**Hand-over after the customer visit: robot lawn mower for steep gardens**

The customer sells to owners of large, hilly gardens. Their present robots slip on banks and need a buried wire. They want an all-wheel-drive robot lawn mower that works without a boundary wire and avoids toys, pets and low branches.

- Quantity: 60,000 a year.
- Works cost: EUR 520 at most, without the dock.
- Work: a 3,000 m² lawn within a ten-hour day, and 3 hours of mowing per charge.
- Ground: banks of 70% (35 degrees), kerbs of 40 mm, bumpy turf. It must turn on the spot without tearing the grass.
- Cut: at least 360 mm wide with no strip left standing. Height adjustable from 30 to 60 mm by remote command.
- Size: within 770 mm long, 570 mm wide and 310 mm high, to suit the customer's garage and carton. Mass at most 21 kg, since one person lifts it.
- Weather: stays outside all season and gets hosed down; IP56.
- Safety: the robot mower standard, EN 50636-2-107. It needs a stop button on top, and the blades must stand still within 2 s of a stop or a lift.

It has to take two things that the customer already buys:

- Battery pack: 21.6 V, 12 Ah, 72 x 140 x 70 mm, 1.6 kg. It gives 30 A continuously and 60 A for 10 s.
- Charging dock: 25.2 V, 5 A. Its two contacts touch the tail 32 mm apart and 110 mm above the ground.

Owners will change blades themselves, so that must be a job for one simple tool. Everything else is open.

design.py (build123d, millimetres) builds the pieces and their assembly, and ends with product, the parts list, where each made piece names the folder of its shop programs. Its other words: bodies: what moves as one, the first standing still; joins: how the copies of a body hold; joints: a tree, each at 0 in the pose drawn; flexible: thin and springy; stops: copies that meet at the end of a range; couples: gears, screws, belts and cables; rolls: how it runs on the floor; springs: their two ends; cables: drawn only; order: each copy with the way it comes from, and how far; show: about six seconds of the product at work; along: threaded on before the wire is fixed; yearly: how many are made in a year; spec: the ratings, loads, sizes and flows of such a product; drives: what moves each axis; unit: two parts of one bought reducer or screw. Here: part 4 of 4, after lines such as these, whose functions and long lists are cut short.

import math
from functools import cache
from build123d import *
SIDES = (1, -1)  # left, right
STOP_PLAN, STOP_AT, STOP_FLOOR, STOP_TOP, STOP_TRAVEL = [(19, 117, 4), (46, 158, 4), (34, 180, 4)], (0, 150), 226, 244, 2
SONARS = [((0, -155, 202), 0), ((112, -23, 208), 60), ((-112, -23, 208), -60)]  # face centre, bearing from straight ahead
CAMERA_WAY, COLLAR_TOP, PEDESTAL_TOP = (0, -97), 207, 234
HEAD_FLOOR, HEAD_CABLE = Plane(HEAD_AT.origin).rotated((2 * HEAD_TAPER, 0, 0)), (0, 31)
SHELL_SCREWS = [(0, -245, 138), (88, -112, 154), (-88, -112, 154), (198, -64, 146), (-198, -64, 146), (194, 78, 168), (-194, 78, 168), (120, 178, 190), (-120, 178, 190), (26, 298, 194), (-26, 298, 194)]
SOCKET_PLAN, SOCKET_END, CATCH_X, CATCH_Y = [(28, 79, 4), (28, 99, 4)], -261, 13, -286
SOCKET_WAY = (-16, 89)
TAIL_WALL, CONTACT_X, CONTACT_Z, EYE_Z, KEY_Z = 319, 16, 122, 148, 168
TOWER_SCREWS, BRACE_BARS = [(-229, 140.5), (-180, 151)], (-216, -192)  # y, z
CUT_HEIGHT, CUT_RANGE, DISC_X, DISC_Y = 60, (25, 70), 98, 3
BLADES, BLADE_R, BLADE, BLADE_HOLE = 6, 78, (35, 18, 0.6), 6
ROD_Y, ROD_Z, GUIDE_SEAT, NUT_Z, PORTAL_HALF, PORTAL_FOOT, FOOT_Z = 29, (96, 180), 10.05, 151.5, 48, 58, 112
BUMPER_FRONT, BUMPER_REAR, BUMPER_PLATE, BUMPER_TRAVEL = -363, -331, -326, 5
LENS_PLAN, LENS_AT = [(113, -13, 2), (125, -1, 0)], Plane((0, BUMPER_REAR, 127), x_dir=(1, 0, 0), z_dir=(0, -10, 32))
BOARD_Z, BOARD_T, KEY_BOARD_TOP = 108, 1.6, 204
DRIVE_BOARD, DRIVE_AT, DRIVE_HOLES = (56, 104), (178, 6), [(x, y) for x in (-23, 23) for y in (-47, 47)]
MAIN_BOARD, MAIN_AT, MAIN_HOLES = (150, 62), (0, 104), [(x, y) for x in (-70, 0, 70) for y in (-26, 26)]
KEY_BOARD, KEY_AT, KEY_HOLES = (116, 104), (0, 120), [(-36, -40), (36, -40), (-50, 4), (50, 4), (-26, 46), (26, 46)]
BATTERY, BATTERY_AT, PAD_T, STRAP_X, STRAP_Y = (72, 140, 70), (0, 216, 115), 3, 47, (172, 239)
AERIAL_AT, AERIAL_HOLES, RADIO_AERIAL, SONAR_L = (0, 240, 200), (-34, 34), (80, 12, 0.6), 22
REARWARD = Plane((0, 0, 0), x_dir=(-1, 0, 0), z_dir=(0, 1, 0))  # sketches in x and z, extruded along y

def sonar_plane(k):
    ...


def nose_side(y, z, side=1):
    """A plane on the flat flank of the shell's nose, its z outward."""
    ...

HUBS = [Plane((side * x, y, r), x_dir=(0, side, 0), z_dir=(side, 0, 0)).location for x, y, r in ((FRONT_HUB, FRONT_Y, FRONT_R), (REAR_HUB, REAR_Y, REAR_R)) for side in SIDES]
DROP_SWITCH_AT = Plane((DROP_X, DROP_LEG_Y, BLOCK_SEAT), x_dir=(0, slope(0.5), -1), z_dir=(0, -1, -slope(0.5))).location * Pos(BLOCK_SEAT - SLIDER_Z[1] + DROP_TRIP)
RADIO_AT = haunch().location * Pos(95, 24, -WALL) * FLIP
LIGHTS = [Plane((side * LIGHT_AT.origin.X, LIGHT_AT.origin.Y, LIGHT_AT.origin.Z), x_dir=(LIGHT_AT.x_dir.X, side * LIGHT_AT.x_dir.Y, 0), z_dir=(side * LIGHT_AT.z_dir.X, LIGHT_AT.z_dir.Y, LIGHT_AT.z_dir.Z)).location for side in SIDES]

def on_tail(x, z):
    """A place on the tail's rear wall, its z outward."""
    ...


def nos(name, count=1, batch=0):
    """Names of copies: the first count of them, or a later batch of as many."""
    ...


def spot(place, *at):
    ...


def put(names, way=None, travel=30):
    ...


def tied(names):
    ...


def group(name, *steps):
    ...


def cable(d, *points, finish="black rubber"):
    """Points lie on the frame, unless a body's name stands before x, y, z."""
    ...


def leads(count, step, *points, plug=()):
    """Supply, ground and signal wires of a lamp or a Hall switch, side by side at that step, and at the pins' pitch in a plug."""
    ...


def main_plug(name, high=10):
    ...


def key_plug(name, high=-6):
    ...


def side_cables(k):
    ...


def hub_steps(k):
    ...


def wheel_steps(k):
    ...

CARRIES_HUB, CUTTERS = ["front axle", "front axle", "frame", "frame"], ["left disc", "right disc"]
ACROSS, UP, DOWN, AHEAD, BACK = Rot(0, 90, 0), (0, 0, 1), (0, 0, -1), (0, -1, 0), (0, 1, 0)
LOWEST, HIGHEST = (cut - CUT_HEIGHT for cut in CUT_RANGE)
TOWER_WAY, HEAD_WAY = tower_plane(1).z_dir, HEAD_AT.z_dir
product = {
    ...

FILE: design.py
    # Rails: battery, 21.6 V, 30 A and 60 A for 10 s, through a 40 A fuse and a current sensor on the main board; the controller lets the drives' 52 A peak stand for 2 s, and then holds the sum to 30 A.
    #   Charge, 25.2 V 5 A: the tail's contacts, a fuse and a transistor switch, which the controller shuts only when it reads the dock's voltage and the pack's thermistor is between 5 and 45 C.
    #   Logic, 21.6 V 1.5 A: behind a latch that the power key or the dock sets and the controller holds; switched off, nothing draws on the pack but the current path itself.
    #   Drives, 21.6 V, 26 A peak to each drive board (power cables): behind the main board's changeover relay, whose coil runs through the key switch and the stop switch.
    #   5 V 3 A from the main board's step-down converter: camera, lamps, Hall switches, docking eye. 3.3 V 0.8 A on each board: controllers, receiver, radio, sonars.
    # Wheel motors, 3.4 A rated and 8 A peak, and cutter motors, 5 A and 10 A: three bridges on that side's drive board; one cable each, with three phases and five Hall leads.
    #   A cutter's phases have two contacts each, and its thermistor one; from 90 C in the winding the controller eases the cut.
    # Braking: wheels and discs have no friction brakes. The drive boards' gate drivers and controllers live on the logic rail (bus cables), so they outlast the relay.
    #   Stop button or key: the relay drops, and the same circuit (the bus cables' run wire) makes every bridge short its phases, without a controller's help.
    #   Once the button is back up the controller holds the wheels in place under power; the discs stay braked until the start key is pressed.
    #   Switched off or flat, the relay's rest contact lays 0.33 ohm across the drives, and all six motors brake through their bridges' diodes.
    # Lift motor, 1.3 A: stepper driver on the main board (lift cable); the lead screw locks itself.
    # Main board, a socket each: Hall switches of axle drop and lift home; the bumper's plug, with its two Hall switches and its lamp; key switch and docking eye; the pack's thermistor.
    #   The drop switch conducts while the wheels carry the nose, so a broken lead reads as lifted; a lift by the tail shows only in the inertial sensor and the rear wheels' load, and can pass for a bank.
    # Keypad board, a socket each: sonars, camera, rain pins, side lamps, satellite aerial, and the aerial of the LoRa radio that brings the corrections. There is no mobile modem
    #   One cable joins shell and chassis; its loop in the left wing lets the shell stand 200 off while it is plugged in. The camera plugs in from outside.
    # Wheel cables are threaded through shafts, axles and grommets, given their plugs and plugged in before the shell goes on; the boards' plugs are not drawn
    "cables": [
        *side_cables(0), *side_cables(1),
        cable(7, (-22, BATTERY_AT[1] - BATTERY[1] / 2, 172), (-28, 132, 170), (-48, 127, 156), *main_plug("battery", 13), finish="red rubber"),
        cable(2, (10, BATTERY_AT[1] - BATTERY[1] / 2, 160), (10, 137, 156), *main_plug("thermistor", 8)),
        cable(3, (0, DISC_Y + 21, 208), (-4, 42, 204), (-18, 60, 178), (-15, 77, 146), *main_plug("lift", 9)),
        cable(3, *(spot(HEAD_FLOOR.location, *HEAD_CABLE, z) for z in (9.4, 2, -5)), (-6, -72, 223), (-16, -74, 221), (-18, -88, 223), (-12, -100, 227), (-3, -99, 225), (*CAMERA_WAY, COLLAR_TOP + 9.5)),
        cable(3, (*CAMERA_WAY, COLLAR_TOP - 10.5), (4, -92, 186), (28, -56, 189), (36, 0, 191), (36, 48, 184), (26, 80, 181), *key_plug("camera")),
        cable(6, *key_plug("main")[::-1], (10, 110, 174), (60, 98, 170), (116, 80, 170), (146, 94, 172), (134, 120, 172), (96, 128, 168), (58, 130, 156), *main_plug("keypad", 8), finish="grey rubber"),
        cable(1.8, (12, 202, AERIAL_AT[2] - BOARD_T), (20, 194, 194), (46, 182, 200), (53, 166, 209), (50, 147, 211), *key_plug("aerial", 3)),
        cable(1.4, spot(RADIO_AT, -RADIO_AERIAL[0] / 2, 0, RADIO_AERIAL[2]), spot(RADIO_AT, -RADIO_AERIAL[0] / 2 - 8, 0, 4), (110, 122, 208), (58, 113, 213), *key_plug("radio", 3)),
        cable(2.5, *(spot(sonar_plane(0).location, 0, 0, z - SONAR_L) for z in (1, -5)), (-14, -110, 186), (-34, -56, 192), (-36, 10, 194), (-24, 54, 188), *key_plug("nose sonar")),
        cable(4, spot(REARWARD.location, *SOCKET_WAY, SOCKET_END + 10.5), (17, -242, 92), (21, -234, 110), (28, -214, 126), (43, -190, 123), (45, -168, 120), (43, -140, 117), (36, -80, 112), (38, 0, 111), (37, 56, 116), (35, 72, 128), *main_plug("bumper", 8)),
        *leads(2, (1.1, 0, 0), ("bumper", *spot(LENS_AT.location, 0, -10, -4.1)), ("bumper", 2, -342, 108), (6, -334, 92), (10, -316, 88), (16, -284, 89), spot(REARWARD.location, *SOCKET_WAY, SOCKET_END - 9.5)),
        *leads(3, (0, 0, 1), spot(DROP_SWITCH_AT, 0, 4, 1.5), (22.5, -158, 101), (24, -148, 104), (27, -120, 110), (31, -80, 113), (32, 0, 112), (28, 56, 117), (19, 72, 128), plug=main_plug("drop", 8)),
        *leads(3, (0, 0, 1), (7, DISC_Y - PORTAL_HALF + 1.5, 168), (22, -43, 167), (31, -46, 160), (33, -52, 130), (41, -38, 113), (42, 0, 112), (43, 56, 120), (51, 72, 128), plug=main_plug("home", 8)),
        cable(2.5, (0, 309, EYE_Z), (0, 301, 152), (6, 294, 174), (12, 282, 190), (24, 210, 191), (22, 148, 191), (22, 131, 164), *main_plug("tail", 8)),
        cable(2, (0, 306, KEY_Z), (1, 299, 170), (7, 293, 178)),
    ],
    "order": [
        *(step for k in range(len(HUBS)) for step in hub_steps(k) + wheel_steps(k)),
        group("carrier", put("Cutter carrier-1"), put("Magnet-3", UP, 12), put(["Guide bush-1", "Guide bush-3"], UP, 12), put(["Guide bush-2", "Guide bush-4"], DOWN, 12), put("Lift nut-1", UP, 32), put(nos("Nut screw", 2), UP, 26), put(nos("Cutter O-ring", 2), UP, 90), *(put([f"Cutter motor-{k}", f"Cutter shaft-{k}"], UP, 104) for k in (1, 2)), put(nos("Cutter motor screw", 8), DOWN, 10)),
        group("portal", put("Lift portal-1"), put(["Lift motor-1", "Lead screw-1"], UP, 84), put(nos("Lift motor screw", 4), DOWN, 76), put("Hall switch-4", BACK, 5)),
        group("slider", put("Axle slider-1"), put("Rotating shaft-1", AHEAD, 28), put(["Slide bush-1", "Slide bush-3"], DOWN, 10), put(["Slide bush-2", "Slide bush-4"], UP, 10), put("Drop magnet-1", BACK, 14)),
        group("block", put("Pressure block-1"), put("Hall switch-3", AHEAD, 5)),
        group("axle", put("Front axle-1"), put("Axle bush-1", BACK, 14), put("Axle bush-2", AHEAD, 14)),
        group("stop", put("Keypad board-1"), put(["Stop switch-1", "Stop switch plunger-1"], UP, 5)),
        group("rain", put("Rain plate-1"), put(nos("Rain pin", 2), UP, 12)),
        *(group(f"{side} light", put(f"{side} light lens-1"), put(f"Side lamp-{k + 1}", -Plane(LIGHTS[k]).z_dir, 5)) for k, side in enumerate(("Left", "Right"))),
        *(group(f"sonar {k}", put(f"Sonar sleeve-{k + 1}"), put(f"Sonar-{k + 1}", sonar_plane(k).z_dir, 25)) for k in range(len(SONARS))),
        *(group(f"{side} tower", put(f"{side} tower-1"), put(f"Buffer-{k + 1}", -TOWER_WAY, 40)) for k, side in enumerate(("Left", "Right"))),
        group("brace", put("Tower brace-1"), put("Bump stop-1", DOWN, 12), *(put(nos("Tower O-ring", 2, k), (side, 0, 0), 4) for k, side in enumerate(SIDES))),
        group(
            "shell", put("Shell-1"), put("Keypad-1", UP, 24), put("@rain", UP, 14), put("Stop spring-1", UP, 14), put("Stop cap-1", UP, 48), put("Stop O-ring-1", DOWN, 5), put("Stop thimble-1", DOWN, 22), put("Stop screw-1", DOWN, 18),
            put("Aerial-1", DOWN, 30), put(nos("Aerial screw", 2), DOWN, 12), put("Radio aerial-1", DOWN, 30), put("Camera socket-1", DOWN, 12), put("@stop", DOWN, 90), put(nos("Keypad board screw", len(KEY_HOLES)), DOWN, 12),
            *(put(f"@sonar {k}", sonar_plane(k).z_dir, 36) for k in range(len(SONARS))), put("@brace", DOWN, 40),
            *(step for k, side in enumerate(("Left", "Right")) for out in [nose_side(*TOWER_SCREWS[0], SIDES[k]).z_dir] for step in (put(f"@{side} light", (SIDES[k], 0, 0), 12), put(f"@{side} tower", out, 20), put(nos("Tower screw", 2, k), out, 18))),
        ),
        group("head", put("Camera housing-1"), put("Stereo module-1", HEAD_WAY, 60), put(["Camera head screw-5", "Camera head screw-6"], HEAD_WAY, 28), put("Camera face-1", HEAD_WAY, 6), put("Camera cap-1", UP, 14)),
        group("camera", put("Camera base-1"), put("@head", UP, 6), put([*nos("Camera head screw", 4), "Camera grommet-1"], -HEAD_FLOOR.z_dir, 44)),
        group("lens", put("Bumper lens-1"), put("Bumper lamp-1", -LENS_AT.z_dir, 5)),
        group("cover", put("Bumper cover-1"), put(nos("Magnet", 2), BACK, 12), put("@lens", LENS_AT.z_dir, 8), put(nos("Bumper spring", 2), BACK, 44)),
        group("bumper", put("Bumper carrier-1"), put("Bumper plug-1", AHEAD, 75), put(nos("Hall switch", 2), AHEAD, 8), put("@cover", AHEAD, 24), put(nos("Bumper washer", 2), BACK, 18), put(nos("Bumper screw", 2), BACK, 30)),
        *(group(name, put(f"Disc-{k + 1}"), put(nos("Blade insert", BLADES, k), DOWN, 8), put(nos("Blade", BLADES, k), DOWN, 4), put(nos("Blade screw", BLADES, k), DOWN, 10)) for k, name in enumerate(CUTTERS)),
        group("battery", put("Battery-1"), put("Battery pad-1", DOWN, 4)),
        put("Chassis-1"), put("Vent-1", DOWN, 10), put([*nos("Grommet", 2), "Drain grommet-1"], UP, 100), put("Bumper socket-1", BACK, 8), put(["Docking eye-1", *nos("Charging contact", 2)], Plane(on_tail(0, EYE_Z)).z_dir, 16), put(["Key socket-1", "Key-1"], Plane(on_tail(0, KEY_Z)).z_dir, 16),
        put("@axle", (1, 0, 0), 200), {"put": ["@slider"], "path": [[0, 44, 0], [0, 0, 100]]}, {"put": ["Circlip-1"], "path": [[0, -5, 0], [0, 0, 80]]},
        put(nos("Slide rod", 2), UP, 100), put("@block", UP, 60), put(nos("Block screw", 4), UP, 40),
        *(put(f"Axle boot-{k + 1}", (side, 0, 0), 64) for k, side in enumerate(SIDES)), tied(nos("Axle boot tie", 2) + nos("Axle neck tie", 2)), put(nos("Spring seat", 2), TOWER_WAY, 6), put(nos("Seat screw", 2), TOWER_WAY, 24),
        put(nos("Cutter boot", 2), UP, 70), tied(nos("Cutter boot tie", 2)), put(nos("Guide rod", 2), UP, 70), put("@carrier", UP, 115), tied(nos("Pod tie", 2)), put("@portal", UP, 84), put(nos("Portal screw", 4) + nos("Rod screw", 2), UP, 84),
        put(["Main board-1", *nos("Drive board", 2)], UP, 70), put(nos("Board screw", len(MAIN_HOLES) + 2 * len(DRIVE_HOLES)), UP, 70),
        put("@battery", UP, 84), put(nos("Battery strap", 2), UP, 84), put(nos("Strap screw", 4), UP, 90),
        put("Rear axle-1", DOWN, 20), put(nos("Rear axle screw", 8), DOWN, 34),
        *(step for k, hub in enumerate(HUBS) for step in (put(f"@hub {k}", Plane(hub).z_dir, 46), put(f"Clamp plate-{k + 1}", DOWN, 6), put(nos("Clamp screw", 4, k), DOWN, 14))),  # each is plugged in while the tub is open
        put("Gasket-1", UP, 20), put(nos("Axle spring", 2), TOWER_WAY, 14), put("@shell", TOWER_WAY, 100), *(put(nos(name, len(SHELL_SCREWS)), DOWN, 140) for name in ("Screw seal", "Shell screw")),
        put("Drain tube-1", DOWN, 140), put("Tail pan-1", DOWN, 30), put(nos("Pan screw", 4), DOWN, 54), put("Camera plug-1", UP, 12), put("@camera", UP, 24), put(nos("Camera screw", 4), UP, 18),
        *(step for k, hub in enumerate(HUBS) for out in [Plane(hub).z_dir] for step in (put(f"@wheel {k}", out, 66), put(nos("Wheel screw", 6, k), out, 14))),
        put("Shield-1", DOWN, 40), put(nos("Shield screw", 8), DOWN, 14), put(nos("Disc hub", 2), DOWN, 12), put(nos("Hub washer", 2), DOWN, 4), put(nos("Disc hub screw", 2), DOWN, 12),
        *(put(f"@{name}", DOWN, 24) for name in CUTTERS), put(nos("Disc screw", 6), DOWN, 16), put(nos("Blade guard", 2), DOWN, 12), put(nos("Blade guard screw", 8), DOWN, 22),
        put("Left side guard-1", DOWN, 30), put("Right side guard-1", DOWN, 30), put(nos("Side guard screw", 4), DOWN, 18), put("@bumper", AHEAD, 52),
    ],
    "show": [
        {"move": {"lift": -25}, "seconds": 1},
        {"move": {"roll": 300, "left disc": 1800, "right disc": -1800}, "seconds": 1.8, "steady": True},
        {"move": {"roll": 400, "left disc": 2400, "right disc": -2400, "axle slider": 4, "front axle": 2}, "seconds": 0.6, "steady": True},
        {"move": {"roll": 500, "left disc": 3000, "right disc": -3000, "axle slider": 0, "front axle": 0}, "seconds": 0.6, "steady": True},
        {"move": {"bumper": BUMPER_TRAVEL}, "seconds": 0.3},
        {"move": {"bumper": 0, "roll": 250, "lift": HIGHEST, "left disc": 4320, "right disc": -4320}, "seconds": 1.5},
        {"move": {"stop button": STOP_TRAVEL}, "seconds": 0.3},
    ],
    "spec": {"size": [513, 690, 273], "grams": 18600, "volts": 21.6, "ip": 56, "run_hours": 3},
}
